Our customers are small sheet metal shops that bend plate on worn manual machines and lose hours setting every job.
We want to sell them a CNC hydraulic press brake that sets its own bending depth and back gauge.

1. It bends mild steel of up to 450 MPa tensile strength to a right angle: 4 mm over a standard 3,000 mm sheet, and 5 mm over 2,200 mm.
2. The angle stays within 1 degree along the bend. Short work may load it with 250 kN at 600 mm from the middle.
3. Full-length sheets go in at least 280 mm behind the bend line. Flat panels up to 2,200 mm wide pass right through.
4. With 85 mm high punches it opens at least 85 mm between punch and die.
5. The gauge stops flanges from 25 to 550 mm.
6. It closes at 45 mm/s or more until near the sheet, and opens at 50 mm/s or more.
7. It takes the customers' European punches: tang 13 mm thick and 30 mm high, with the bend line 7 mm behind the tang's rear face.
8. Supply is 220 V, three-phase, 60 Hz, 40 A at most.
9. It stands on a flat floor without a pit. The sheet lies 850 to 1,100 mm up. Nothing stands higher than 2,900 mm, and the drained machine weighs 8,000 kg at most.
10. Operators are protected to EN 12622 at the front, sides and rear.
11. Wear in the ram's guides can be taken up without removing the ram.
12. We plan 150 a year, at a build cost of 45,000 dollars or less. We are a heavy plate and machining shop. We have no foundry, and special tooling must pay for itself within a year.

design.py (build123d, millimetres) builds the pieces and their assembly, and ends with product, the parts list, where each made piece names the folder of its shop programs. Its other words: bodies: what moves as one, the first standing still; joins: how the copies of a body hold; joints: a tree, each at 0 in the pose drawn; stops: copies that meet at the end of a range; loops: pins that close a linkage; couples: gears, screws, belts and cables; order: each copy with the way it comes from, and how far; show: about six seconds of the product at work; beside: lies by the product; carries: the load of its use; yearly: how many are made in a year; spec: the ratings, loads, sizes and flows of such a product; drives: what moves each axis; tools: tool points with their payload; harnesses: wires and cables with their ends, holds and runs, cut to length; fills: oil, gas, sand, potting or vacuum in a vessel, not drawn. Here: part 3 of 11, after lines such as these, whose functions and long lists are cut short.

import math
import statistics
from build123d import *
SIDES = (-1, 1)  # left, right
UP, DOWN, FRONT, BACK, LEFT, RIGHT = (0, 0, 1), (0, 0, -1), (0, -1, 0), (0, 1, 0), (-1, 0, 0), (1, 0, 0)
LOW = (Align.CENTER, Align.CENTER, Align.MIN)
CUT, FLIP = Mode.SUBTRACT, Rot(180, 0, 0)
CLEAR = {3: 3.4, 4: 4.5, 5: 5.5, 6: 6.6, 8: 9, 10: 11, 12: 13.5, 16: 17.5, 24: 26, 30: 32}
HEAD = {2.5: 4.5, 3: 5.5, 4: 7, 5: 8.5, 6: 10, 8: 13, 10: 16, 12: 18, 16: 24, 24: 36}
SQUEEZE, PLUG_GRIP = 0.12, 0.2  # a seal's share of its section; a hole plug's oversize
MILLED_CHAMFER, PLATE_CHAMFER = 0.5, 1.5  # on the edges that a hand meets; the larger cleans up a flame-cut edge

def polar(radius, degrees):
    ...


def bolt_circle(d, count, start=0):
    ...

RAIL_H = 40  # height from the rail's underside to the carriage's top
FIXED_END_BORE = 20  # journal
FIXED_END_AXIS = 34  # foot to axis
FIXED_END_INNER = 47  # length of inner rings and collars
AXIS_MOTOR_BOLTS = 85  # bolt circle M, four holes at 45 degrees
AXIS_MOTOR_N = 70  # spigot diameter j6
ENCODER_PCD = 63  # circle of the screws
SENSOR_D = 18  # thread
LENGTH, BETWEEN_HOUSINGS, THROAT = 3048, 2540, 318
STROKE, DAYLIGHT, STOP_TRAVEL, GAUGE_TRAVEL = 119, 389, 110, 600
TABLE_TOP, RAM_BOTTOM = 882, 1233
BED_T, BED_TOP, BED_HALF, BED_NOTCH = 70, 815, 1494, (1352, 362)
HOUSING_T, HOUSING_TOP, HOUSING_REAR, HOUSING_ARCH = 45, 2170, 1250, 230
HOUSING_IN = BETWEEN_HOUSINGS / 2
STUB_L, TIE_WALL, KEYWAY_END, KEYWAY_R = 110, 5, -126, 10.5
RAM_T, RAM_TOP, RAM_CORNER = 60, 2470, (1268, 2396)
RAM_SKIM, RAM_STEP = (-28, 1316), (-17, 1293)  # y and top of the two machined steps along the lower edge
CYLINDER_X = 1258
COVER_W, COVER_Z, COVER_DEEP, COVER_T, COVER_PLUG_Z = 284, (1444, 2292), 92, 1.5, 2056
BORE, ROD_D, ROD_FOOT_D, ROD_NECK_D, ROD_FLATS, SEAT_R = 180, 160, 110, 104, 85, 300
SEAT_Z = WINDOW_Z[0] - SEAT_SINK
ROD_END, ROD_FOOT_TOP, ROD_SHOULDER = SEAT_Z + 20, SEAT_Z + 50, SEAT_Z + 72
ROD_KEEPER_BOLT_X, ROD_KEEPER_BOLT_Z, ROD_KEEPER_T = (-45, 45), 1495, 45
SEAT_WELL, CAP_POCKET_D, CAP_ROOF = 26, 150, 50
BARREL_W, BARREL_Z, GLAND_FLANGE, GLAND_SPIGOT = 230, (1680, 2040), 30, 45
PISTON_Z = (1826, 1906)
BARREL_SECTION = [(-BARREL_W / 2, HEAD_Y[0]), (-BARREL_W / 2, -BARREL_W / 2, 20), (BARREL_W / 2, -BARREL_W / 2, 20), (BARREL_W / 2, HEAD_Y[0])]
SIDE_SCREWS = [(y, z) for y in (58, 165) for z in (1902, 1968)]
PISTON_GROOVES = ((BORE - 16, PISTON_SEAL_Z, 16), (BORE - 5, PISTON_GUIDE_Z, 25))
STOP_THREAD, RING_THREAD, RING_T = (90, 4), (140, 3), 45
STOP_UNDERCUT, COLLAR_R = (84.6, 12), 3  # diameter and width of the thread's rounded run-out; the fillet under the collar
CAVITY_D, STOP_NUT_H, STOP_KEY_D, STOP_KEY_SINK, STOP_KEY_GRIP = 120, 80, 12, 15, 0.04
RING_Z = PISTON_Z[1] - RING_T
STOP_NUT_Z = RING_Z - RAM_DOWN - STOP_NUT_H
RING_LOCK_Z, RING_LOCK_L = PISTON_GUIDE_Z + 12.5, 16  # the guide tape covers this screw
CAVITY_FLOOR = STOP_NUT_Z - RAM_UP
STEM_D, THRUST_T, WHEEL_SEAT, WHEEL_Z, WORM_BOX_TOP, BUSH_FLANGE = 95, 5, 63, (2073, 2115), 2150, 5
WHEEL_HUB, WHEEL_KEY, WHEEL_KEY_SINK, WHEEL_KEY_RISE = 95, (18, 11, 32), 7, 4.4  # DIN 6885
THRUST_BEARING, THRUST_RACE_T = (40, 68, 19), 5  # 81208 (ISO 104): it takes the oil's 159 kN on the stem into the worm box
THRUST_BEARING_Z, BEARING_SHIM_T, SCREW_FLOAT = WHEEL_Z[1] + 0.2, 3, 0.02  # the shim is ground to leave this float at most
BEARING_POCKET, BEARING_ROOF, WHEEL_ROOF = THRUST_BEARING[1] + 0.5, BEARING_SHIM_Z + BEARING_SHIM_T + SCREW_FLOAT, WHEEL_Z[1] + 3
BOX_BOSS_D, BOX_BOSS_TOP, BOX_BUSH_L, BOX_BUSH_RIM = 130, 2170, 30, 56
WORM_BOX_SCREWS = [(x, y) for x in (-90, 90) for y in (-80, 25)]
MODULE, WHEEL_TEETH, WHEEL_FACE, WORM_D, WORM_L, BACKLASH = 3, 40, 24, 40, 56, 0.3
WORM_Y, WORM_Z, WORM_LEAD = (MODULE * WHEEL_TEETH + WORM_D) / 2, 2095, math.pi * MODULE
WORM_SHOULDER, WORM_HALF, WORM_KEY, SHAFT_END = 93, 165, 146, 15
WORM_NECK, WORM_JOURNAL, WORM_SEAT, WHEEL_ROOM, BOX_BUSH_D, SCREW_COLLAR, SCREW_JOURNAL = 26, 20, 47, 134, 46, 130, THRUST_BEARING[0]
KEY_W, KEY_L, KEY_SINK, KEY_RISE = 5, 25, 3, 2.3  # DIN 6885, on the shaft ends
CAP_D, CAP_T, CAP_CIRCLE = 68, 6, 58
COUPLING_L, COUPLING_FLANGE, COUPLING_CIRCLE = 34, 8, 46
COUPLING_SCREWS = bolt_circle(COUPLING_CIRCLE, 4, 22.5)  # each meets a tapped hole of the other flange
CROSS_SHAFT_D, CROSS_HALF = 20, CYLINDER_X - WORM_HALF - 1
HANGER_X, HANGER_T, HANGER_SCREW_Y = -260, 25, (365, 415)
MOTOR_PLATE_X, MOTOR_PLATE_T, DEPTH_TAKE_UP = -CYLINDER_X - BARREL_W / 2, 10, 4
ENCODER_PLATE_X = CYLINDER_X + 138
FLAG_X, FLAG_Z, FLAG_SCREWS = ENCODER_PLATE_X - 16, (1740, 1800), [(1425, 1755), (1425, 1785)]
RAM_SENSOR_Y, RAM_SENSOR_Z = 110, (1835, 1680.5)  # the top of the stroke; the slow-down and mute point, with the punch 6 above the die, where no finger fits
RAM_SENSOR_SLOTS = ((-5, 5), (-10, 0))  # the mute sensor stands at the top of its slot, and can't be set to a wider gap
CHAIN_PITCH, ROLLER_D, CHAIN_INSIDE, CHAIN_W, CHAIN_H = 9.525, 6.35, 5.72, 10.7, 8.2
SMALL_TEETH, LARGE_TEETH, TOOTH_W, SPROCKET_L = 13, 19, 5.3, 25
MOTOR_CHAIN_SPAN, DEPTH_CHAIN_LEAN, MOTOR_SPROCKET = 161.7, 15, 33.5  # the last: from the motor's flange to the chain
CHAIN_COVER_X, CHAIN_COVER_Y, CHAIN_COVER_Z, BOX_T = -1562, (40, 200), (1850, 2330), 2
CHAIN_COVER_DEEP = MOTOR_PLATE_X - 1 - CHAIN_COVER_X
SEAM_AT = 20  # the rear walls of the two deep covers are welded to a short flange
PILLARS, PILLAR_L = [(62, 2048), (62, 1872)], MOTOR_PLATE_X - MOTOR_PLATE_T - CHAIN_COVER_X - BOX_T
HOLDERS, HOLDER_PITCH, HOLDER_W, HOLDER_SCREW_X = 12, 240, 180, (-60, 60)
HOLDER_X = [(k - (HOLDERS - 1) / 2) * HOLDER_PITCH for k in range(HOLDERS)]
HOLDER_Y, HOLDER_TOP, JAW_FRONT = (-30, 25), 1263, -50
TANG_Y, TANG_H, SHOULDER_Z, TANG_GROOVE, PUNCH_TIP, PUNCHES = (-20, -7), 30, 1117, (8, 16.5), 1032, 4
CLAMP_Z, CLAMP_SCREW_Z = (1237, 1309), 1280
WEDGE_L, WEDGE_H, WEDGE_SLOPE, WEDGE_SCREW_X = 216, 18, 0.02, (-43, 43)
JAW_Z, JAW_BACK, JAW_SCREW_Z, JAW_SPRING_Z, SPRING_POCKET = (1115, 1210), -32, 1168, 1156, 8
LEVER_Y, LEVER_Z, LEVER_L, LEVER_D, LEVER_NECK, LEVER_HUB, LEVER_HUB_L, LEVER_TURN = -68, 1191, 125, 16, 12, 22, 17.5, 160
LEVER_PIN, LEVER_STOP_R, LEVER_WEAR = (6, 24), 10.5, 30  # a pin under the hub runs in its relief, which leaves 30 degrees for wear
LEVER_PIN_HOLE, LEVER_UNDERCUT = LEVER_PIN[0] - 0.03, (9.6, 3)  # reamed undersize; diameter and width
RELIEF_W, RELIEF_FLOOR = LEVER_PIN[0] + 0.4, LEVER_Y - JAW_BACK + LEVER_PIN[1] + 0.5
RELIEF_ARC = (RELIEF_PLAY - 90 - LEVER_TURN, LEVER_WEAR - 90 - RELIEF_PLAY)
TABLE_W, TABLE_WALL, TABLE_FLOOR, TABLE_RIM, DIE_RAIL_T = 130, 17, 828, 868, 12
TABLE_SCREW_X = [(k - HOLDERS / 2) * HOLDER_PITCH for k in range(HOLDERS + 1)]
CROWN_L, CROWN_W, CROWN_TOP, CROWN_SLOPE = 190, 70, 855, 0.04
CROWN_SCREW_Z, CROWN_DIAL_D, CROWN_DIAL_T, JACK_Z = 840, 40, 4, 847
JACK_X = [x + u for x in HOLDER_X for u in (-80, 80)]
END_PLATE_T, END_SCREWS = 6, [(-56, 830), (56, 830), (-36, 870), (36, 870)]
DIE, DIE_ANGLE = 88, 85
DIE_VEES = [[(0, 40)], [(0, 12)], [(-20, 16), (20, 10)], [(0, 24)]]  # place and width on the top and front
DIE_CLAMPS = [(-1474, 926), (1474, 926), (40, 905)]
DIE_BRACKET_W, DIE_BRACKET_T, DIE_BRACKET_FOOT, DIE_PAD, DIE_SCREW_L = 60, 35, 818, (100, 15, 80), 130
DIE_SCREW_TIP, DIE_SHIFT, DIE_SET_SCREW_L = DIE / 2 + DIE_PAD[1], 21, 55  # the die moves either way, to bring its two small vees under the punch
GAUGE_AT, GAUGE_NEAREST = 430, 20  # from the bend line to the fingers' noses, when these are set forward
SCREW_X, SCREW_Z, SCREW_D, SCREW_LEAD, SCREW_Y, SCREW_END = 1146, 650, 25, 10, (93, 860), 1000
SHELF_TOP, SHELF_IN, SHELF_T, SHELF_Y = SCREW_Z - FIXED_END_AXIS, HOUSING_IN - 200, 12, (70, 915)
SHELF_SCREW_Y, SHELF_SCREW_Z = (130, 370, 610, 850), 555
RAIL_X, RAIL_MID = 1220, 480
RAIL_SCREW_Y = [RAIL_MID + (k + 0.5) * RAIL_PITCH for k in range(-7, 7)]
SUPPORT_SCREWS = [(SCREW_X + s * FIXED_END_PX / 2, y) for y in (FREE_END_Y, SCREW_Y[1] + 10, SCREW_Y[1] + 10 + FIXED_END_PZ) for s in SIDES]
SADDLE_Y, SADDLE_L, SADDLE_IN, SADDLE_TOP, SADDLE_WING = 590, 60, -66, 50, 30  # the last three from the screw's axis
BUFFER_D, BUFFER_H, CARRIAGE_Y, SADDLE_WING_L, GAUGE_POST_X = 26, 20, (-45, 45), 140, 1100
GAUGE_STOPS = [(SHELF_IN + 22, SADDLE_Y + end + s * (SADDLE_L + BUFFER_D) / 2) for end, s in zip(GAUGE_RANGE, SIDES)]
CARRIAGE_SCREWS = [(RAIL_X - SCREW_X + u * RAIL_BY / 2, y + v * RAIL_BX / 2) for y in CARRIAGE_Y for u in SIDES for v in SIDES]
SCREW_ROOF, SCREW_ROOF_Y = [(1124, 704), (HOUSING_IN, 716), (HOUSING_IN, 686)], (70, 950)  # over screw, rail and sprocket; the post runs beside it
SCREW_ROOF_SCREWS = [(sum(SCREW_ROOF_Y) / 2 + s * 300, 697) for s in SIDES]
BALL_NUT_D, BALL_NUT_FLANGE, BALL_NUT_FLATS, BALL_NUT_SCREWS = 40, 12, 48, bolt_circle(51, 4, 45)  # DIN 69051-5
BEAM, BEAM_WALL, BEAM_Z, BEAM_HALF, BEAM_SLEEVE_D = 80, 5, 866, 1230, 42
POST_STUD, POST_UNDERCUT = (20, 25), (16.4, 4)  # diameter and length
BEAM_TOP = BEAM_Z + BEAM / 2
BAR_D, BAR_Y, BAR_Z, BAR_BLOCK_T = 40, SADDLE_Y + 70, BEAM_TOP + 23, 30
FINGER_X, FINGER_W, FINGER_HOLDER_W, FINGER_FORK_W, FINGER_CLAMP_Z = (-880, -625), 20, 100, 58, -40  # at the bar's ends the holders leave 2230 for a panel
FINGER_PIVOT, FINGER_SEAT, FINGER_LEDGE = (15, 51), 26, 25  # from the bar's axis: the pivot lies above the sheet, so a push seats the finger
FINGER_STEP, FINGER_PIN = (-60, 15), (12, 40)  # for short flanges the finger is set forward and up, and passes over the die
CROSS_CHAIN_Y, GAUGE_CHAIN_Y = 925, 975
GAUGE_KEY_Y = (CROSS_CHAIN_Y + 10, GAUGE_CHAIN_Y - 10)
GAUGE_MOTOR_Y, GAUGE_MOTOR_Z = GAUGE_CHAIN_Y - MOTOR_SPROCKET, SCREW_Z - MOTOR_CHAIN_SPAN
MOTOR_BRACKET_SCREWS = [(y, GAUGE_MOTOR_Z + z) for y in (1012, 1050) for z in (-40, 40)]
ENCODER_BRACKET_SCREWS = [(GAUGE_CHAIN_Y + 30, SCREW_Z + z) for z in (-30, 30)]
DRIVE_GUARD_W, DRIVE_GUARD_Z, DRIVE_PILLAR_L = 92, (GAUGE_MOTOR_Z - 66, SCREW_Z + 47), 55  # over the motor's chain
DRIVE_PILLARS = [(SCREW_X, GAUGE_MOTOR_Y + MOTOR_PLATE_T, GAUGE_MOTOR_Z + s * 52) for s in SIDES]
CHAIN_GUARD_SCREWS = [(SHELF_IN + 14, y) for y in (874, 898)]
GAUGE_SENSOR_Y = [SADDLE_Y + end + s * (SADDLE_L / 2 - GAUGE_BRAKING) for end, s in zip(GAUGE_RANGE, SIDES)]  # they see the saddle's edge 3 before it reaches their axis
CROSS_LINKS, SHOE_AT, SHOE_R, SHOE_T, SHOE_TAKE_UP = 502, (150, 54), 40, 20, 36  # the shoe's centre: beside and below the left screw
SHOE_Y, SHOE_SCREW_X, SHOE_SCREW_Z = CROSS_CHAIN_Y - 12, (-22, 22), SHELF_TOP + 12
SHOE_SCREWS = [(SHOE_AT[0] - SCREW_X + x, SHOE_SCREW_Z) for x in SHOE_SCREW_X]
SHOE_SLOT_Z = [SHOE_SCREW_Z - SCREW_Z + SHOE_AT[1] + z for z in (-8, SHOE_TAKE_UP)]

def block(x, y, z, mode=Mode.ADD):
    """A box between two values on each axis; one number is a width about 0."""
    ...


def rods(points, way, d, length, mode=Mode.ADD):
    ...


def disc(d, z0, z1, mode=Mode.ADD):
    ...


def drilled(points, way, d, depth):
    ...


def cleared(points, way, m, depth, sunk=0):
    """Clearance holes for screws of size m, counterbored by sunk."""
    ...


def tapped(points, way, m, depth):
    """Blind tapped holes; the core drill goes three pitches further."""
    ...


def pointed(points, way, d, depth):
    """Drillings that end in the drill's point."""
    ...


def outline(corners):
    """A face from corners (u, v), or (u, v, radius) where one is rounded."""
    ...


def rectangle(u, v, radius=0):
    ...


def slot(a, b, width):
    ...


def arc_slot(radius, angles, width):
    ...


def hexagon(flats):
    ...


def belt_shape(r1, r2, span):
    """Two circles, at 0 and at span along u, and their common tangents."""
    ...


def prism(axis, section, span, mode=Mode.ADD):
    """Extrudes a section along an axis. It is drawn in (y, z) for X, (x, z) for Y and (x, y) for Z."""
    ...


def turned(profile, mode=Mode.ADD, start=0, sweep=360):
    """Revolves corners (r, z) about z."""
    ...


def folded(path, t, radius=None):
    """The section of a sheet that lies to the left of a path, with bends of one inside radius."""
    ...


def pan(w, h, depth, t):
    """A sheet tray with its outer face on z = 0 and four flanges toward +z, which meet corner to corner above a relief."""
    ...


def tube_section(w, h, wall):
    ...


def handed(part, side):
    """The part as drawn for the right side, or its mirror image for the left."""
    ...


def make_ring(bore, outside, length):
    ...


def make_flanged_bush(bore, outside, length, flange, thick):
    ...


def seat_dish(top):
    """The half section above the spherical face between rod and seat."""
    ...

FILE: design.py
def make_piston():
    (low, top), r = PISTON_Z, BORE / 2 - 0.25
    with BuildPart() as piston:
        revolve(seat_dish(ROD_FOOT_TOP), axis=Axis.Z)
        turned([(0, ROD_FOOT_TOP), (ROD_NECK_D / 2, ROD_FOOT_TOP), (ROD_NECK_D / 2, ROD_SHOULDER), (ROD_D / 2 - 2, ROD_SHOULDER), (ROD_D / 2, ROD_SHOULDER + 6),
                (ROD_D / 2, low), (r, low), (r, top - 2), (r - 2, top), (0, top)])
        for d, z, width in PISTON_GROOVES:
            turned([(d / 2, z), (BORE, z), (BORE, z + width), (d / 2, z + width)], CUT)
        for s in SIDES:  # flats between the keepers' lips stop the piston from turning
            block(ROD_D, (s * ROD_FLATS / 2, s * ROD_D), (ROD_FOOT_TOP, ROD_SHOULDER), CUT)
        drilled([(CAVITY_D / 2, 0, CAVITY_FLOOR - STOP_KEY_SINK)], UP, STOP_KEY_D, top)  # drilled before the cavity is bored
        disc(CAVITY_D, CAVITY_FLOOR, top, CUT)
        disc(RING_THREAD[0], RING_Z, top, CUT)
        drilled([(0, 0, RING_LOCK_Z)], LEFT, 8, r)
    return piston.part


def make_piston_seal():  # with its crown as moulded
    r, section, width = BORE / 2, 8, 16
    crown = r + SQUEEZE * section
    with BuildPart() as seal:
        turned([(r - section, 0), (r - 0.3, 0), (crown, 5), (crown, width - 5), (r - 0.3, width), (r - section, width)])
    return seal.part


def make_rod_seat():
    with BuildPart() as seat:
        disc(ROD_FOOT_D - 1, SEAT_Z, ROD_END + 10)
        revolve(seat_dish(ROD_FOOT_TOP), axis=Axis.Z, mode=CUT)
        disc(SEAT_WELL, SEAT_Z, ROD_FOOT_TOP, CUT)  # packed with grease
    return seat.part


def make_rod_keeper(rear):  # its lip lifts the ram by the rod's foot
    near, far, foot, neck, top = RAM_T / 2, RAM_T / 2 + ROD_KEEPER_T, ROD_FOOT_D / 2 + 0.5, ROD_FLATS / 2 + 0.25, ROD_SHOULDER - 2
    with BuildPart() as keeper:
        prism("X", [(near, ROD_KEEPER_BOLT_Z - 28), (far, ROD_KEEPER_BOLT_Z - 28), (far, top), (neck, top), (neck, ROD_FOOT_TOP), (foot, ROD_FOOT_TOP),
                    (foot, SEAT_Z - 1), (near, SEAT_Z - 1)], 140)
        bolts = [(x, far, ROD_KEEPER_BOLT_Z) for x in ROD_KEEPER_BOLT_X]
        if rear:
            drilled(bolts, FRONT, 16, ROD_KEEPER_T)
        else:
            cleared(bolts, FRONT, 16, ROD_KEEPER_T, 20)
    return keeper.part


# Depth stops and their drive

def make_stop_ring():  # lands on the stop nut at the end of the stroke
    with BuildPart() as ring:
        disc(RING_THREAD[0], 0, RING_T)
        chamfer(ring.edges().filter_by(GeomType.CIRCLE), 2)
        disc(STEM_D + 3, 0, RING_T, CUT)
        drilled([(x, y, RING_T) for x, y in bolt_circle(118, 2)], DOWN, 10, 12)  # for a pin spanner
    return ring.part


def make_stop_nut():
    with BuildPart() as nut:
        disc(CAVITY_D - 0.4, 0, STOP_NUT_H)
        disc(STOP_THREAD[0], 0, STOP_NUT_H, CUT)
        drilled([(x, y, 0) for x, y in bolt_circle(CAVITY_D, 6)], UP, STOP_KEY_D + 0.5, STOP_NUT_H)  # one takes the key, five pass oil
    return nut.part


def make_stop_key():
    with BuildPart() as key:
        disc(STOP_KEY_D + STOP_KEY_GRIP, CAVITY_FLOOR - STOP_KEY_SINK, RING_Z - 0.5)
        chamfer(key.edges().filter_by(GeomType.CIRCLE), 1)
    return key.part


def make_stop_screw():
    collar, tip, thread_top, shoulder, top = BARREL_Z[1] + THRUST_T, STOP_NUT_Z + 2, STOP_NUT_Z + STOP_NUT_H + STOP_TRAVEL, THRUST_BEARING_Z, BOX_BOSS_TOP + BUSH_FLANGE
    r, stem, seat, journal = STOP_THREAD[0] / 2, STEM_D / 2 - 0.03, WHEEL_SEAT / 2 - 0.03, SCREW_JOURNAL / 2 - 0.03
    root, run_out = STOP_UNDERCUT[0] / 2, thread_top - STOP_UNDERCUT[1]
    with BuildPart() as screw:
        turned([(0, tip), (r - 2.5, tip), (r, tip + 2.5), (r, run_out - 6), (root, run_out, 10), (root, thread_top, 2.5), (stem - 1, thread_top), (stem, thread_top + 3),
                (stem, collar, COLLAR_R), (SCREW_COLLAR / 2, collar), (SCREW_COLLAR / 2, WHEEL_Z[0]), (seat, WHEEL_Z[0]), (seat, shoulder - 0.5), (seat - 0.5, shoulder), (journal, shoulder),
                (journal, top - 1.5), (journal - 1.5, top), (0, top)])
        prism("X", slot(*[(0, WORM_Z + s * (WHEEL_KEY[2] - WHEEL_KEY[0]) / 2) for s in SIDES], WHEEL_KEY[0]), (WHEEL_SEAT / 2 - WHEEL_KEY_SINK, WHEEL_SEAT), CUT)
    return screw.part


def make_thrust_washer():  # its chamfer clears the collar's fillet
    bore, rim = STEM_D / 2 + 0.25, SCREW_COLLAR / 2
    with BuildPart() as washer:
        turned([(bore, 0), (rim, 0), (rim, THRUST_T), (bore + COLLAR_R, THRUST_T), (bore, THRUST_T - COLLAR_R)])
    return washer.part


def make_thrust_rollers():  # the shaft washer with the cage of rollers
    bore, outside, high = THRUST_BEARING
    with BuildPart() as rollers:
        disc(outside, 0, THRUST_RACE_T)
        disc(outside - 2, THRUST_RACE_T, high - THRUST_RACE_T)
        disc(bore, 0, high, CUT)
    return rollers.part


def make_thrust_race():  # the housing washer
    return make_ring(THRUST_BEARING[0] + 2, THRUST_BEARING[1], THRUST_RACE_T)


def make_bearing_shim():
    return make_ring(THRUST_BEARING[0] + 2, THRUST_BEARING[1], BEARING_SHIM_T)


def make_worm_box_bush():  # guides the screw's top, and takes no thrust
    return make_flanged_bush(SCREW_JOURNAL + 0.06, BOX_BUSH_D + 0.05, BOX_BUSH_L, BOX_BUSH_RIM, BUSH_FLANGE)


def make_worm_wheel():
    pitch_r = MODULE * WHEEL_TEETH / 2
    base, root, tip = pitch_r * math.cos(math.radians(20)), pitch_r - 1.25 * MODULE + 0.1, pitch_r + MODULE
    twist = math.degrees(WHEEL_FACE * MODULE / WORM_D / pitch_r)  # the teeth lean by the worm's lead angle

    def involute(r):
        angle = math.acos(min(base / r, 1))
        return math.degrees(math.tan(angle) - angle)

    half = math.degrees((WORM_LEAD / 2 - BACKLASH) / 2 / pitch_r) + involute(pitch_r)
    flank = [(r, half - involute(r) + foot) for r, foot in ((root, 0.12), (pitch_r, 0), (tip, 0))]  # the hob's rounded tip widens the foot
    with BuildPart() as wheel:
        with BuildSketch(Plane.XY.offset(WORM_Z - WHEEL_FACE / 2), mode=Mode.PRIVATE) as teeth:
            with BuildLine():
                for k in range(WHEEL_TEETH):
                    at = k * 360 / WHEEL_TEETH - twist / 2
                    rise, fall = [polar(r, at - a) for r, a in flank], [polar(r, at + a) for r, a in flank[::-1]]
                    ThreePointArc(*rise)
                    RadiusArc(rise[-1], fall[0], -tip)
                    ThreePointArc(*fall)
                    Line(fall[-1], polar(root, at + 360 / WHEEL_TEETH - flank[0][1]))
            make_face()
        add(Solid.extrude_linear_with_rotation(teeth.sketch.face(), (0, 0, WORM_Z - WHEEL_FACE / 2), (0, 0, WHEEL_FACE), twist))
        disc(WHEEL_HUB, *WHEEL_Z)
        disc(WHEEL_SEAT, *WHEEL_Z, CUT)
        block((0, WHEEL_SEAT / 2 + WHEEL_KEY_RISE), WHEEL_KEY[0], WHEEL_Z, CUT)
    return wheel.part


def keyway(z):
    """For a key 5 x 5 (DIN 6885) on the +x side of a shaft end."""
    half = (KEY_L - KEY_W) / 2
    prism("X", slot((0, z - half), (0, z + half), KEY_W), (SHAFT_END / 2 - KEY_SINK, SHAFT_END), CUT)


def make_worm():
    r, slope = WORM_D / 2, math.tan(math.radians(20))
    gap = [(r + dr, s * (WORM_LEAD / 4 + dr * slope)) for dr, s in ((-1.25 * MODULE, -1), (MODULE + 0.5, -1), (MODULE + 0.5, 1), (-1.25 * MODULE, 1))]
    groove = Solid.sweep((Plane.XZ * outline(gap)).face(), Wire([Edge.make_helix(WORM_LEAD, WORM_LEAD, r)]), is_frenet=True)
    with BuildPart() as worm:
        disc(WORM_D + 2 * MODULE, -WORM_L / 2, WORM_L / 2)
        for k in range(-4, 4):
            add(Pos(0, 0, k * WORM_LEAD) * Rot(0, 0, 90 + DEPTH_CHAIN_LEAN) * groove, mode=CUT)
        for d, z in ((WORM_NECK, WORM_SHOULDER), (WORM_JOURNAL + 0.01, BARREL_W / 2 + CAP_T), (SHAFT_END, WORM_HALF)):
            disc(d, -z, z)
        for s in SIDES:
            keyway(s * WORM_KEY)
    return worm.part


def make_worm_box():
    with BuildPart() as box:
        prism("Z", BARREL_SECTION, (BARREL_Z[1], WORM_BOX_TOP))
        disc(BOX_BOSS_D, WORM_BOX_TOP, BOX_BOSS_TOP)
        for d, roof in ((WHEEL_ROOM, WHEEL_ROOF), (BEARING_POCKET, BEARING_ROOF), (BOX_BUSH_D, BOX_BOSS_TOP)):
            disc(d, BARREL_Z[1], roof, CUT)
        drilled([(-BARREL_W / 2, WORM_Y, WORM_Z)], RIGHT, WORM_SEAT, BARREL_W)  # housing seats for 6204
        tapped([(0, WORM_Y, WORM_BOX_TOP)], DOWN, 6, 8)  # greases the worm
        drilled([(0, WORM_Y, WORM_BOX_TOP)], DOWN, 5, WORM_BOX_TOP - WORM_Z)
        cleared([(x, y, WORM_BOX_TOP) for x, y in WORM_BOX_SCREWS], DOWN, 16, WORM_BOX_TOP - BARREL_Z[1], 18)
        for s in SIDES:
            tapped([(s * BARREL_W / 2, WORM_Y + u, WORM_Z + v) for u, v in bolt_circle(CAP_CIRCLE, 3)], (-s, 0, 0), 4, 12)
    return box.part

def make_bearing_cap():
    with BuildPart() as cap:
        disc(CAP_D, 0, CAP_T)
        disc(46.9, -7.9, 0)
        disc(40, -8, 0, CUT)
        disc(20.4, 0, CAP_T, CUT)
        cleared([(x, y, 0) for x, y in bolt_circle(CAP_CIRCLE, 3)], UP, 4, CAP_T)
    return cap.part


def make_coupling_flange():
    with BuildPart() as flange:
        disc(60, 0, COUPLING_FLANGE)
        disc(30, 0, COUPLING_L)
        disc(SHAFT_END, 0, COUPLING_L, CUT)
        block((0, SHAFT_END / 2 + KEY_RISE), KEY_W, (0, COUPLING_L), CUT)
        cleared([(x, y, 0) for x, y in COUPLING_SCREWS], UP, 5, COUPLING_FLANGE)
        drilled([(x, -y, 0) for x, y in COUPLING_SCREWS], UP, 5, COUPLING_FLANGE)
        drilled([(0, 0, 22)], LEFT, 6, 15)
    return flange.part


def make_cross_shaft():
    with BuildPart() as shaft:
        disc(CROSS_SHAFT_D - 0.05, COUPLING_L - CROSS_HALF, CROSS_HALF - COUPLING_L)
        disc(SHAFT_END, 1 - CROSS_HALF, CROSS_HALF - 1)
        for s in SIDES:
            keyway(s * (CROSS_HALF - 18))
    return shaft.part


def make_shaft_hanger():
    with BuildPart() as hanger:
        prism("X", [(WORM_Y - 25, WORM_Z - 25, 20), (WORM_Y + 25, WORM_Z - 25, 20), (WORM_Y + 25, HOUSING_TOP, 30), (440, HOUSING_TOP), (440, HOUSING_TOP + 38),
                    (WORM_Y - 25, HOUSING_TOP + 38, 50)], HANGER_T)
        drilled([(-HANGER_T / 2, WORM_Y, WORM_Z)], RIGHT, CROSS_SHAFT_D + 3, HANGER_T)
        cleared([(0, y, HOUSING_TOP) for y in HANGER_SCREW_Y], UP, 10, 38)
    return hanger.part


def make_motor_plate():  # raised in its slots, it tightens the chain
    (y0, y1), (z0, z1), (y, z) = CHAIN_COVER_Y, CHAIN_COVER_Z, DEPTH_MOTOR_AT
    with BuildPart() as plate:
        prism("X", rectangle((y0 + 3, y1 - 3), (z0 + 3, z1 - 3), 4), (-MOTOR_PLATE_T, 0))
        prism("X", Pos(0, WORM_Z - DEPTH_TAKE_UP / 2) * slot((y0 - 20, 0), (WORM_Y, 0), CAP_D + DEPTH_TAKE_UP + 1), (-MOTOR_PLATE_T, 0), CUT)
        drilled([(0, y, z)], LEFT, AXIS_MOTOR_N, MOTOR_PLATE_T)  # IEC 71 B14
        cleared([(0, y + u, z + v) for u, v in bolt_circle(AXIS_MOTOR_BOLTS, 4, 45)], LEFT, 6, MOTOR_PLATE_T)
        for u, v in SIDE_SCREWS:
            prism("X", slot((u, v - DEPTH_TAKE_UP), (u, v), CLEAR[10]), (-MOTOR_PLATE_T, 0), CUT)
        drilled([(0, u, v) for u, v in PILLARS], LEFT, 8, MOTOR_PLATE_T)
    return plate.part


def make_pillar(length):
    with BuildPart() as pillar:
        prism("Z", hexagon(14), (0, length))
        turned([(0, -MOTOR_PLATE_T), (3.2, -MOTOR_PLATE_T), (4, 0.8 - MOTOR_PLATE_T), (4, -2), (3.1, -2), (3.1, 0), (0, 0)])
        tapped([(0, 0, length)], DOWN, 8, 18)
    return pillar.part


def make_chain_cover():
    (y0, y1), (z0, z1), deep = CHAIN_COVER_Y, CHAIN_COVER_Z, CHAIN_COVER_DEEP
    with BuildPart() as cover:
        prism("Z", folded([(SEAM_AT, y1), (0, y1), (0, y0), (deep, y0)], BOX_T), (z0 + BOX_T, z1 - BOX_T))
        for z, d in ((92, 10), (66, 5), (34, 10)):
            drilled([(42, y0, z0 + z)], BACK, d, BOX_T)
        cleared([(0, y, z) for y, z in PILLARS], RIGHT, 8, BOX_T)
    return cover.part


def make_box_wall(deep, span, t):  # x from the cover's face, z inward
    with BuildPart() as wall:
        block((SEAM_AT, deep), span[1] - span[0] - 2 * t, (0, t))
    return wall.part


def make_box_end(deep, wide):
    with BuildPart() as end:
        prism("Z", [(0, 0, 2 * BOX_T), (deep, 0), (deep, wide), (0, wide, 2 * BOX_T)], (0, BOX_T))
    return end.part


def make_chain_cover_wall():
    return make_box_wall(CHAIN_COVER_DEEP, CHAIN_COVER_Z, BOX_T)


def make_chain_cover_end():
    return make_box_end(CHAIN_COVER_DEEP, CHAIN_COVER_Y[1] - CHAIN_COVER_Y[0])


def make_sensor_plate():  # on the right cylinder: holds the depth encoder and the two ram sensors
    step = ENCODER_PLATE_X - CYLINDER_X - BARREL_W / 2
    with BuildPart() as plate:
        prism("Y", folded([(step, 1650), (step, 1860), (3, 1860), (3, 2010), (step, 2010), (step, WORM_Z + 45)], 3), (45, 180))
        cleared([(0, y, z) for y, z in SIDE_SCREWS], RIGHT, 10, 3)
        drilled([(step, WORM_Y, WORM_Z)], LEFT, 32, 3)
        drilled([(step, WORM_Y, WORM_Z + s * ENCODER_PCD / 2) for s in SIDES], LEFT, 2.5, 3)
        for z, (below, above) in zip(RAM_SENSOR_Z, RAM_SENSOR_SLOTS):
            prism("X", slot((RAM_SENSOR_Y, z + below), (RAM_SENSOR_Y, z + above), SENSOR_D + 0.5), (step - 3, step), CUT)
    return plate.part


def make_sensor_flag():
    with BuildPart() as flag:
        prism("Z", folded([(FLAG_X, RAM_SENSOR_Y + 20), (FLAG_X, RAM_T / 2), (FLAG_X + 60, RAM_T / 2)], 3), FLAG_Z)
        cleared([(x, RAM_T / 2, z) for x, z in FLAG_SCREWS], BACK, 6, 3)
    return flag.part


def pitch_radius(teeth):
    return CHAIN_PITCH / 2 / math.sin(math.pi / teeth)


def chain_rollers(n1, n2, span):
    """Roller centres of a chain from a sprocket at 0, with a gap along x, to one at span along x; and the angle of a gap of the second."""
    r1, r2 = pitch_radius(n1), pitch_radius(n2)
    lean = math.degrees(math.asin((r1 - r2) / span))
    wrap1, wrap2, straight = n1 * (0.5 + lean / 180), n2 * (0.5 - lean / 180), span * math.cos(math.radians(lean))
    links = round(2 * straight / CHAIN_PITCH + wrap1 + wrap2)
    run, first, far = (links - wrap1 - wrap2) / 2, (90 - lean) * n1 / 360 % 1, Vector(span, 0)
    rollers, gap = [], 0
    for s in [first + k for k in range(links)]:
        if s < run:
            rollers.append(Vector(polar(r1, 90 - lean)) + Vector(polar(straight * s / run, -lean)))
        elif s < run + wrap2:
            gap = 90 - lean - (s - run) * 360 / n2
            rollers.append(far + Vector(polar(r2, gap)))
        elif s < 2 * run + wrap2:
            rollers.append(far + Vector(polar(r2, lean - 90)) - Vector(polar(straight * (s - run - wrap2) / run, lean)))
        else:
            rollers.append(Vector(polar(r1, lean - 90 - (s - 2 * run - wrap2) * 360 / n1)))
    return rollers, gap


def make_roller_chain(band, rollers):  # the side plates are drawn as two bands
    with BuildPart() as chain:
        for s in SIDES:
            prism("Z", band, (s * CHAIN_INSIDE / 2, s * CHAIN_W / 2))
        with Locations(*rollers):
            Cylinder(ROLLER_D / 2, CHAIN_INSIDE)
    return chain.part


def make_chain(n1, n2, span):
    r1, r2, h = pitch_radius(n1), pitch_radius(n2), CHAIN_H / 2
    return make_roller_chain(belt_shape(r1 + h, r2 + h, span) - belt_shape(r1 - h, r2 - h, span), chain_rollers(n1, n2, span)[0])


def cross_chain_line(beside=0):
    """Wraps and strands in turn: round the right sprocket, the left one at 0 and the shoe. y points down."""
    r = pitch_radius(LARGE_TEETH) + beside
    wheels = [(Vector(2 * SCREW_X, 0), r), (Vector(), r), (Vector(SHOE_AT), SHOE_R + CHAIN_H / 2 + beside)]
    pairs = list(zip(wheels, wheels[1:] + wheels[:1]))
    leaves = [math.degrees(math.atan2((b - a).Y, (b - a).X) + math.acos((ra - rb) / (b - a).length)) for (a, ra), (b, rb) in pairs]
    edges = []
    for ((a, ra), (b, rb)), first, last in zip(pairs, leaves[-1:] + leaves, leaves):
        wrap = [a + Vector(polar(ra, angle)) for angle in (first, last + (first - last) % 360 / 2, last)]
        edges += [Edge.make_three_point_arc(*wrap), Edge.make_line(wrap[-1], b + Vector(polar(rb, last)))]
    return edges


def make_cross_chain():
    edges, tooth = cross_chain_line(), 2 * math.pi * pitch_radius(LARGE_TEETH) / LARGE_TEETH
    links = [edge.length / (tooth if k in (0, 2) else CHAIN_PITCH) for k, edge in enumerate(edges)]
    links[-1] += CROSS_LINKS - sum(links)
    rollers, s = [], (2 * SCREW_X - (edges[0] @ 0).X) / tooth % 1  # a gap of the right sprocket points down
    for edge, count in zip(edges, links):
        rollers += [edge @ ((s + k) / count) for k in range(math.ceil(count - s))]
        s = (s - count) % 1
    return make_roller_chain(Face(Wire(cross_chain_line(CHAIN_H / 2)), [Wire(cross_chain_line(-CHAIN_H / 2))]), rollers)


def make_sprocket(teeth, bore):  # a gap and the keyway point along +x
    r, seat = pitch_radius(teeth), 0.52 * ROLLER_D
    gap = Pos(r, 0) * belt_shape(seat, seat + 2.2, 6)
    with BuildPart() as sprocket:
        with BuildSketch():
            Circle(r + 2.2)
            with PolarLocations(0, teeth):
                add(gap, mode=CUT)
        extrude(amount=TOOTH_W / 2, both=True)
        disc(round(2 * r - 12), 0, SPROCKET_L - TOOTH_W / 2)
        disc(bore, -SPROCKET_L, SPROCKET_L, CUT)
        block((0, bore / 2 + 2.3), 5, 2 * SPROCKET_L, CUT)
        drilled([(0, 0, 14)], LEFT, 5, r)  # set screw
    return sprocket.part


# Punch holders and punches

def wedge_section(top):
    z, rise = RAM_BOTTOM - WEDGE_H, WEDGE_SLOPE * WEDGE_L / 2
    return [(-WEDGE_L / 2, z - rise), (WEDGE_L / 2, z + rise), (WEDGE_L / 2, top), (-WEDGE_L / 2, top)]


def make_holder_body():
    (front, back), seat, roof, step = HOLDER_Y, TANG_Y[1], SHOULDER_Z + TANG_H + 1, RAM_STEP[0]
    with BuildPart() as body:
        prism("X", [(seat, SHOULDER_Z), (back, SHOULDER_Z), (back, HOLDER_TOP), (front, HOLDER_TOP), (front, roof), (seat, roof)], HOLDER_W)
        prism("Y", wedge_section(HOLDER_TOP), (step, back), CUT)
        block(HOLDER_W, (front, front + 3), (CLAMP_Z[0] - 2, CLAMP_Z[0] + 8), CUT)  # the clamp's lip hooks in here
        for x in WEDGE_SCREW_X:
            prism("Y", Pos(x, RAM_BOTTOM - WEDGE_H / 2) * slot((-18, 0), (18, 0), CLEAR[6]), (front, step), CUT)
        tapped([(x, front, JAW_SCREW_Z) for x in HOLDER_SCREW_X], BACK, 10, 24)
        drilled([(0, front, JAW_SPRING_Z)], BACK, 11, SPRING_POCKET)
    return body.part


def make_holder_wedge():
    with BuildPart() as wedge:
        prism("Y", wedge_section(RAM_BOTTOM), (RAM_STEP[0], HOLDER_Y[1]))
        tapped([(x, RAM_STEP[0], RAM_BOTTOM - WEDGE_H / 2) for x in WEDGE_SCREW_X], BACK, 6, 15)
    return wedge.part


def make_holder_clamp():
    (low, top), face, heel = CLAMP_Z, HOLDER_Y[0], RAM_STEP[1] + 3
    with BuildPart() as clamp:
        prism("X", [(JAW_FRONT, low + 16), (JAW_FRONT + 8, low), (face + 2.5, low), (face + 2.5, low + 7), (face, low + 7), (face, heel), (RAM_SKIM[0], heel),
                    (RAM_SKIM[0], top), (JAW_FRONT + 3, top), (JAW_FRONT, top - 3)], HOLDER_W)
        cleared([(x, JAW_FRONT, CLAMP_SCREW_Z) for x in HOLDER_SCREW_X], BACK, 10, face - JAW_FRONT, 10)
    return clamp.part


def make_holder_jaw():  # rocks on its two screws: the lever pushes its top out, and its nose grips the tang
    (low, top), nose, (g0, g1) = JAW_Z, TANG_Y[0], [SHOULDER_Z + z for z in TANG_GROOVE]
    with BuildPart() as jaw:
        prism("X", [(JAW_FRONT, low + 22), (JAW_FRONT + 6, low), (nose, low), (nose, g0 + 1), (nose + 2.5, g0 + 1), (nose + 2.5, g1), (nose, g1),
                    (nose, low + TANG_H), (JAW_BACK, low + TANG_H), (JAW_BACK, top), (JAW_FRONT + 3, top), (JAW_FRONT, top - 3)], HOLDER_W)
        cleared([(x, JAW_FRONT, JAW_SCREW_Z) for x in HOLDER_SCREW_X], BACK, 10, JAW_BACK - JAW_FRONT, 10)
        drilled([(0, JAW_FRONT, LEVER_Z)], BACK, 12, JAW_BACK - JAW_FRONT)
        drilled([(0, JAW_FRONT, LEVER_Z - LEVER_STOP_R)], BACK, LEVER_PIN_HOLE, JAW_BACK - JAW_FRONT)
        drilled([(0, JAW_BACK, JAW_SPRING_Z)], FRONT, 11, SPRING_POCKET)
    return jaw.part


def make_coil_spring(wire, outside, length, turns):
    with BuildPart() as spring:
        with BuildLine() as path:
            Helix((length - wire) / turns, length - wire, (outside - wire) / 2, center=(0, 0, wire / 2))
        with BuildSketch(Plane(path.line @ 0, z_dir=path.line % 0)):
            Circle(wire / 2)
        sweep(is_frenet=True)
    return spring.part


def make_lever_screw():  # z = 0 on the lever's axis
    r, tip, root, run_out = LEVER_HUB / 2, LEVER_Y - HOLDER_Y[0], LEVER_UNDERCUT[0] / 2, -LEVER_HUB_L - LEVER_UNDERCUT[1]
    with BuildPart() as screw:
        turned([(0, tip), (5, tip), (6, tip + 1), (6, run_out), (root, run_out), (root, -LEVER_HUB_L), (r, -LEVER_HUB_L), (r, 9), (r - 2, 11), (0, 11)])
        drilled([(-r, 0, 0)], RIGHT, LEVER_NECK, LEVER_HUB)
        prism("Z", arc_slot(LEVER_STOP_R, RELIEF_ARC, RELIEF_W), (tip, RELIEF_FLOOR), CUT)
    return screw.part


def make_clamp_lever():
    r, hub, neck = LEVER_D / 2, LEVER_HUB / 2, LEVER_NECK / 2 + 0.02
    with BuildPart() as lever:
        turned([(0, -9), (neck - 0.5, -9), (neck, -8), (neck, hub), (r, hub), (r, LEVER_L, 2), (0, LEVER_L)])
    return lever.part


def make_punch():
    (front, back), z, (g0, g1) = TANG_Y, SHOULDER_Z, TANG_GROOVE
    with BuildPart() as punch:
        prism("X", [(0, PUNCH_TIP, 0.8), (6, PUNCH_TIP + 6.5), (0, PUNCH_TIP + 20, 12), (0, z - 39, 20), (14, z - 15), (14, z), (back, z), (back, z + TANG_H),
                    (front, z + TANG_H), (front, z + g1), (front + 3, z + g1), (front + 3, z + g0), (front, z + g0), (front, PUNCH_TIP + 23)], LENGTH / PUNCHES)
    return punch.part


# Table and die

def make_table():
    front = -TABLE_W / 2
    with BuildPart() as table:
        block(LENGTH, TABLE_W, (BED_TOP, TABLE_RIM))
        block(LENGTH, TABLE_W - 2 * TABLE_WALL, (TABLE_FLOOR, TABLE_RIM), CUT)
        sole, _, rims = table.edges().filter_by(Axis.X).group_by(Axis.Z)
        chamfer(sole + rims, MILLED_CHAMFER)
        cleared([(x, 0, BED_TOP) for x in TABLE_SCREW_X], UP, 12, TABLE_FLOOR - BED_TOP)
        cleared([(x, front, CROWN_SCREW_Z) for x in HOLDER_X], BACK, 12, TABLE_WALL)
        drilled([(x, front, JACK_Z) for x in sorted({*JACK_X, *dict(DIE_CLAMPS)})], BACK, 10, TABLE_WALL)
        drilled([(-x, -front, JACK_Z) for x, z in DIE_CLAMPS], FRONT, 10, TABLE_WALL)
        for s in SIDES:
            tapped([(s * LENGTH / 2, y, z) for y, z in END_SCREWS[:2]], (-s, 0, 0), 8, 18)
    return table.part


def make_crown_wedge():  # drawn forward by its dial screw, it lifts the die rail; two jack screws push it back and lock it
    y = CROWN_W / 2
    with BuildPart() as wedge:
        prism("X", [(-y, TABLE_FLOOR), (y, TABLE_FLOOR), (y, CROWN_TOP + CROWN_SLOPE * y), (-y, CROWN_TOP - CROWN_SLOPE * y)], CROWN_L)
        tapped([(0, -y, CROWN_SCREW_Z)], BACK, 12, 40)
    return wedge.part


def make_crown_dial():
    with BuildPart() as dial:
        disc(CROWN_DIAL_D, 0, CROWN_DIAL_T)
        cleared([(0, 0, 0)], UP, 12, CROWN_DIAL_T)
        with Locations((0, 0, CROWN_DIAL_T)), PolarLocations(CROWN_DIAL_D / 2 - 3, 12):
            Box(8, 1, 0.6, mode=CUT)
    return dial.part


def make_die_rail():
    y, tongue, under = TABLE_W / 2, TABLE_W / 2 - TABLE_WALL - 0.05, TABLE_TOP - DIE_RAIL_T
    with BuildPart() as rail:
        prism("X", [(-y, TABLE_TOP), (-y, under), (-tongue, under), (-tongue, CROWN_TOP - CROWN_SLOPE * tongue), (tongue, CROWN_TOP + CROWN_SLOPE * tongue),
                    (tongue, under), (y, under), (y, TABLE_TOP)], LENGTH)
        front, *_, back = rail.edges().filter_by(Axis.X).group_by(Axis.Y)
        chamfer(front + back, MILLED_CHAMFER)
        for s in SIDES:
            tapped([(s * LENGTH / 2, u, z) for u, z in END_SCREWS[2:]], (-s, 0, 0), 8, 18)
    return rail.part


def make_table_end_plate():
    with BuildPart() as plate:
        prism("X", rectangle(TABLE_W, (BED_TOP, TABLE_TOP - 1), 3), (0, END_PLATE_T))
        cleared([(0, y, z) for y, z in END_SCREWS], RIGHT, 8, END_PLATE_T)
    return plate.part


def make_die():
    half, deep = DIE / 2, 0.5 / math.tan(math.radians(DIE_ANGLE / 2))
    with BuildPart() as die:
        prism("X", rectangle(DIE, DIE, 2), LENGTH)
        for k, vees in enumerate(DIE_VEES):
            for u, width in vees:
                prism("X", Rot(0, 0, 90 * k) * outline([(u - width / 2, half), (u, half - deep * width), (u + width / 2, half)]), LENGTH, CUT)
        for s in SIDES:
            tapped([(s * LENGTH / 2, 0, 0)], (-s, 0, 0), 12, 24)
    return die.part


def make_die_bracket(screw_z):
    back, front, relief, top = -TABLE_W / 2, -TABLE_W / 2 - DIE_BRACKET_T, -DIE_SCREW_TIP - DIE_SHIFT, screw_z + 20
    with BuildPart() as bracket:
        prism("X", [(front, DIE_BRACKET_FOOT), (back, DIE_BRACKET_FOOT), (back, TABLE_RIM), (relief, TABLE_RIM), (relief, top), (front + 3, top), (front, top - 3)], DIE_BRACKET_W)
        cleared([(0, front, JACK_Z)], BACK, 10, DIE_BRACKET_T)
        drilled([(0, front, screw_z)], BACK, 16, DIE_BRACKET_T)
    return bracket.part


def make_die_pad():
    with BuildPart() as pad:
        Box(*DIE_PAD, align=LOW)
        chamfer(pad.edges().filter_by(Axis.Y), 1)
    return pad.part


def make_die_screw():
    top = DIE_SCREW_L
    with BuildPart() as screw:
        turned([(0, 0), (6.5, 0), (8, 1.5), (8, top - 22), (21, top - 22), (23, top - 20), (23, top - 2), (21, top), (0, top)])
    return screw.part


# Back gauge

def make_gauge_shelf(side):  # from angle 8 x 4 x 1/2 in, machined outside; without its root radius
    top, under, web = SHELF_TOP, SHELF_TOP - SHELF_T, HOUSING_IN - SHELF_T
    with BuildPart() as shelf:
        prism("Y", [(SHELF_IN, top), (SHELF_IN, under), (web, under), (web, top - 100), (HOUSING_IN, top - 100), (HOUSING_IN, top)], SHELF_Y)
        cleared([(web, y, SHELF_SCREW_Z) for y in SHELF_SCREW_Y], RIGHT, 12, SHELF_T)
        for holes, m in (([(RAIL_X, y) for y in RAIL_SCREW_Y] + CHAIN_GUARD_SCREWS, 6), (SUPPORT_SCREWS, 8), (GAUGE_STOPS, 12)):
            drilled([(x, y, top) for x, y in holes], DOWN, m, SHELF_T)
        if side < 0:
            tapped([(SHELF_IN, y + s * 12, top - SHELF_T / 2) for y in GAUGE_SENSOR_Y for s in SIDES], RIGHT, 5, 12)
    return handed(shelf.part, side)


def make_ball_screw():  # z is the distance behind the bend line; ends for BF20 and BK20
    with BuildPart() as screw:
        disc(SCREW_D, *SCREW_Y)
        disc(FIXED_END_BORE, SCREW_Y[0] - 16, SCREW_Y[1] + FIXED_END_INNER + 13)
        disc(SHAFT_END, SCREW_Y[1], SCREW_END)
        for z in GAUGE_KEY_Y:
            keyway(z)
    return screw.part


def make_ball_nut():
    with BuildPart() as nut:
        disc(62, 0, BALL_NUT_FLANGE)
        block(62, BALL_NUT_FLATS, (0, BALL_NUT_FLANGE), Mode.INTERSECT)
        disc(BALL_NUT_D - 0.03, BALL_NUT_FLANGE - 85, 0)
        disc(SCREW_D + 0.1, -85, BALL_NUT_FLANGE, CUT)
        cleared([(x, y, 0) for x, y in BALL_NUT_SCREWS], UP, 6, BALL_NUT_FLANGE)
        drilled([(0, -BALL_NUT_FLATS / 2, BALL_NUT_FLANGE / 2)], BACK, 6, 7)  # for a grease nipple
    return nut.part


def make_gauge_saddle():  # about the screw's axis
    pad, tip = RAIL_H - FIXED_END_AXIS, RAIL_X - SCREW_X + 26
    with BuildPart() as saddle:
        prism("Y", [(SADDLE_IN, -30), (38, -30), (38, pad), (tip, pad), (tip, SADDLE_WING), (38, SADDLE_WING), (38, SADDLE_TOP), (SADDLE_IN, SADDLE_TOP)], SADDLE_L)
        half = [(30, SADDLE_L / 2), (tip - 50, SADDLE_L / 2, KEYWAY_R), (tip - 50, SADDLE_WING_L / 2), (tip, SADDLE_WING_L / 2)]
        prism("Z", half + [(x, -y, *r) for x, y, *r in half[::-1]], (pad, SADDLE_WING))
        drilled([(0, -SADDLE_L / 2, 0)], BACK, BALL_NUT_D, SADDLE_L)
        for s in SIDES:
            tapped([(x, s * SADDLE_L / 2, z) for x, z in BALL_NUT_SCREWS], (0, -s, 0), 6, 16)
        cleared([(x, y, SADDLE_WING) for x, y in CARRIAGE_SCREWS], DOWN, 6, SADDLE_WING)
        tapped([(GAUGE_POST_X - SCREW_X, 0, SADDLE_TOP)], DOWN, POST_STUD[0], POST_STUD[1] + 5)
    return saddle.part


def make_gauge_post():  # the beam is set for height between two nuts
    top, r, tip, root, run_out = BEAM_TOP + 22 - SCREW_Z - SADDLE_TOP, POST_STUD[0] / 2, -POST_STUD[1], POST_UNDERCUT[0] / 2, -POST_UNDERCUT[1]
    with BuildPart() as post:
        turned([(0, tip), (r - 1.5, tip), (r, tip + 1.5), (r, run_out), (root, run_out), (root, 0), (20, 0), (20, 80), (15, 80), (15, top - 2), (13, top), (0, top)])
        for s in SIDES:
            block((s * 18, s * 25), 50, (55, 80), CUT)
    return post.part


def make_gauge_beam():
    with BuildPart() as beam:
        prism("X", tube_section(BEAM, BEAM, BEAM_WALL), 2 * BEAM_HALF)
        cleared([(s * GAUGE_POST_X, 0, -BEAM / 2) for s in SIDES], UP, 30, BEAM)
    return beam.part


def make_beam_sleeve():  # takes the post nuts' force
    return make_ring(CLEAR[30], BEAM_SLEEVE_D, BEAM - 2 * BEAM_WALL - 0.2)


def make_bar_block():  # about the bar's axis
    face, foot = SADDLE_Y + BEAM / 2 - BAR_Y, BEAM_Z - 30 - BAR_Z
    with BuildPart() as bar_block:
        prism("X", [(face, foot), (face + 15, foot), (34, -20), (34, 32, 12), (face, 32, 12)], BAR_BLOCK_T)
        drilled([(-BAR_BLOCK_T / 2, 0, 0)], RIGHT, BAR_D, BAR_BLOCK_T)
        drilled([(0, 0, 0)], BACK, 10, 34)
    return bar_block.part


def make_finger_bar():
    with BuildPart() as bar:
        disc(BAR_D - 0.06, -BEAM_HALF, BEAM_HALF)
        chamfer(bar.edges().filter_by(GeomType.CIRCLE), 2)
    return bar.part


def make_finger_holder():  # slides along the bar, to its ends for a panel that passes through; its screw draws the hook tight against the beam
    hook, face, toe, foot = SADDLE_Y - BEAM / 2 - BAR_Y, SADDLE_Y + BEAM / 2 + 1 - BAR_Y, BEAM_TOP - BAR_Z, FINGER_CLAMP_Z - 15
    front, rear, top, gap = hook - 12, 45, FINGER_PIVOT[1] + FINGER_STEP[1] + 13, FINGER_W + 0.2
    pivots = [(0, FINGER_PIVOT[0] + k * FINGER_STEP[0], FINGER_PIVOT[1] + k * FINGER_STEP[1]) for k in (0, 1)]
    with BuildPart() as holder:
        prism("X", [(front, foot), (hook, foot), (hook, toe), (face, toe), (face, foot), (rear, foot), (rear, FINGER_SEAT + 6), (front, FINGER_SEAT + 6, 40)], FINGER_HOLDER_W)
        prism("X", [(front, toe), (rear, toe), (rear, top), (front, top, 30)], FINGER_FORK_W)
        block(FINGER_HOLDER_W, (hook + 12, face - 13), (toe, toe + 26), CUT)  # passes over the post nuts
        block(gap, (front, front + 5), (foot, top), CUT)
        block(gap, (front, rear), (FINGER_SEAT + FINGER_STEP[1], top), CUT)
        prism("Z", rectangle(gap, (-70, rear + gap), 9), (FINGER_SEAT, top), CUT)
        drilled([(-FINGER_HOLDER_W / 2, 0, 0)], RIGHT, BAR_D + 1, FINGER_HOLDER_W)
        drilled(pivots, RIGHT, FINGER_PIN[0], FINGER_FORK_W / 2)
        drilled(pivots, LEFT, 10, FINGER_FORK_W / 2)
        drilled([(0, rear, FINGER_CLAMP_Z)], FRONT, 10, rear - face)
        drilled([(0, rear, FINGER_CLAMP_Z)], FRONT, HEAD[10] + 2, 50)
    return holder.part


def make_gauge_finger():  # its ledge carries the sheet level with the die; it lifts clear if the sheet swings up under it
    (y, z), seat, nose, ledge = FINGER_PIVOT, FINGER_SEAT, GAUGE_AT - FINGER_STEP[0] - BAR_Y, TABLE_TOP + DIE - BAR_Z
    stop_face, chin, under, top, tail = nose + FINGER_LEDGE, ledge - FINGER_STEP[1] + 0.3, seat + FINGER_STEP[1] + 1, z + 13, y + z - seat
    with BuildPart() as finger:
        prism("X", [(nose, chin), (stop_face + 17, chin), (stop_face + 17, under, 5), (-50, under, 5), (-45, seat), (-25, seat), (-15, z - 13, 5), (y + 10, z - 13), (tail, z),
                    (tail, top), (stop_face, top), (stop_face, ledge - 5, 4.2), (stop_face - 9, ledge - 5, 4.2), (stop_face - 9, ledge), (nose + 10, ledge), (nose, ledge - 6)], FINGER_W)
        drilled([(-FINGER_W / 2, y, z)], RIGHT, FINGER_PIN[0], FINGER_W)
    return finger.part


def make_finger_pivot():  # ISO 7379
    d, shoulder = FINGER_PIN
    with BuildPart() as screw:
        for size, z0, z1 in ((18, 0, 9), (d - 0.04, -shoulder, 0), (10, -shoulder - 16, -shoulder)):
            disc(size, z0, z1)
        prism("Z", hexagon(6), (4, 9), CUT)
    return screw.part


def make_screw_roof():
    middle = sum(SCREW_ROOF_Y) / 2
    with BuildPart() as roof:
        prism("Y", folded(SCREW_ROOF[::-1], BOX_T), SCREW_ROOF_Y[1] - SCREW_ROOF_Y[0])
        cleared([(HOUSING_IN, y - middle, z) for y, z in SCREW_ROOF_SCREWS], LEFT, 8, BOX_T)
    return roof.part


def make_motor_bracket():
    y, z, t = GAUGE_MOTOR_Y, GAUGE_MOTOR_Z, MOTOR_PLATE_T
    with BuildPart() as bracket:
        prism("Z", folded([(SCREW_X - 65, y), (HOUSING_IN, y), (HOUSING_IN, y + 130)], t, 15), (z - 65, z + 65))
        drilled([(SCREW_X, y, z)], BACK, AXIS_MOTOR_N, t)  # IEC 71 B14
        cleared([(SCREW_X + u, y, z + v) for u, v in bolt_circle(AXIS_MOTOR_BOLTS, 4, 45)], BACK, 6, t)
        drilled(DRIVE_PILLARS, FRONT, 8, t)
        for u, v in MOTOR_BRACKET_SCREWS:
            prism("X", slot((u, v - 6), (u, v + 6), CLEAR[10]), (HOUSING_IN - t, HOUSING_IN), CUT)  # chain take-up
    return bracket.part


def make_drive_guard():  # y up, z toward the motor
    low, top = DRIVE_GUARD_Z
    with BuildPart() as guard:
        pan(DRIVE_GUARD_W, top - low, DRIVE_PILLAR_L, COVER_T)
        cleared([(0, z - (low + top) / 2, 0) for x, y, z in DRIVE_PILLARS], UP, 8, COVER_T)
    return guard.part


def make_encoder_bracket():
    y = GAUGE_CHAIN_Y
    with BuildPart() as bracket:
        prism("Z", folded([(-HOUSING_IN, y + 45), (-HOUSING_IN, y), (30 - SCREW_X, y)], 3), (SCREW_Z - 42, SCREW_Z + 42))
        drilled([(-SCREW_X, y, SCREW_Z)], BACK, 32, 3)
        drilled([(-SCREW_X, y, SCREW_Z + s * ENCODER_PCD / 2) for s in SIDES], BACK, 2.5, 3)
        cleared([(-HOUSING_IN, u, v) for u, v in ENCODER_BRACKET_SCREWS], RIGHT, 6, 3)
    return bracket.part


def make_chain_guard():
    y, top = CROSS_CHAIN_Y, SCREW_Z + 45
    with BuildPart() as guard:
        prism("X", folded([(y - 62, SHELF_TOP), (SHOE_Y, SHELF_TOP), (SHOE_Y, top), (y + 40, top), (y + 40, top - 45)], BOX_T, 3), 2 * SHELF_IN + 56)
        cleared([(s * x, v, SHELF_TOP) for s in SIDES for x, v in CHAIN_GUARD_SCREWS], UP, 6, BOX_T)
        cleared([(x, SHOE_Y, z) for x, z in SHOE_SCREWS], FRONT, 6, BOX_T)
    return guard.part


def make_chain_shoe():  # pushed down in its slots, it takes up two pitches of the cross chain, which is then shortened
    with BuildPart() as shoe:
        block(2 * SHOE_R, (0, SHOE_T), (0, SHOE_SLOT_Z[1] + 8))
        rods([(0, 0, 0)], BACK, 2 * SHOE_R, SHOE_T)
        for x in SHOE_SCREW_X:
            prism("Y", slot(*[(x, z) for z in SHOE_SLOT_Z], CLEAR[6]), (0, SHOE_T), CUT)
    return shoe.part

def make_sensor_tab():  # about the sensor's axis
    screws = SHELF_TOP - SHELF_T / 2 - SCREW_Z
    with BuildPart() as tab:
        prism("X", rectangle(40, (screws - 8, 20), 4), (0, 3))
        drilled([(0, 0, 0)], RIGHT, SENSOR_D + 0.5, 3)
        cleared([(0, s * 12, screws) for s in SIDES], RIGHT, 5, 3)
    return tab.part


# Hydraulics

def port(point, way, pipe_thread, d, depth):
    drilled([point], way, pipe_thread[0], 16)
    pointed([point], way, d, depth)
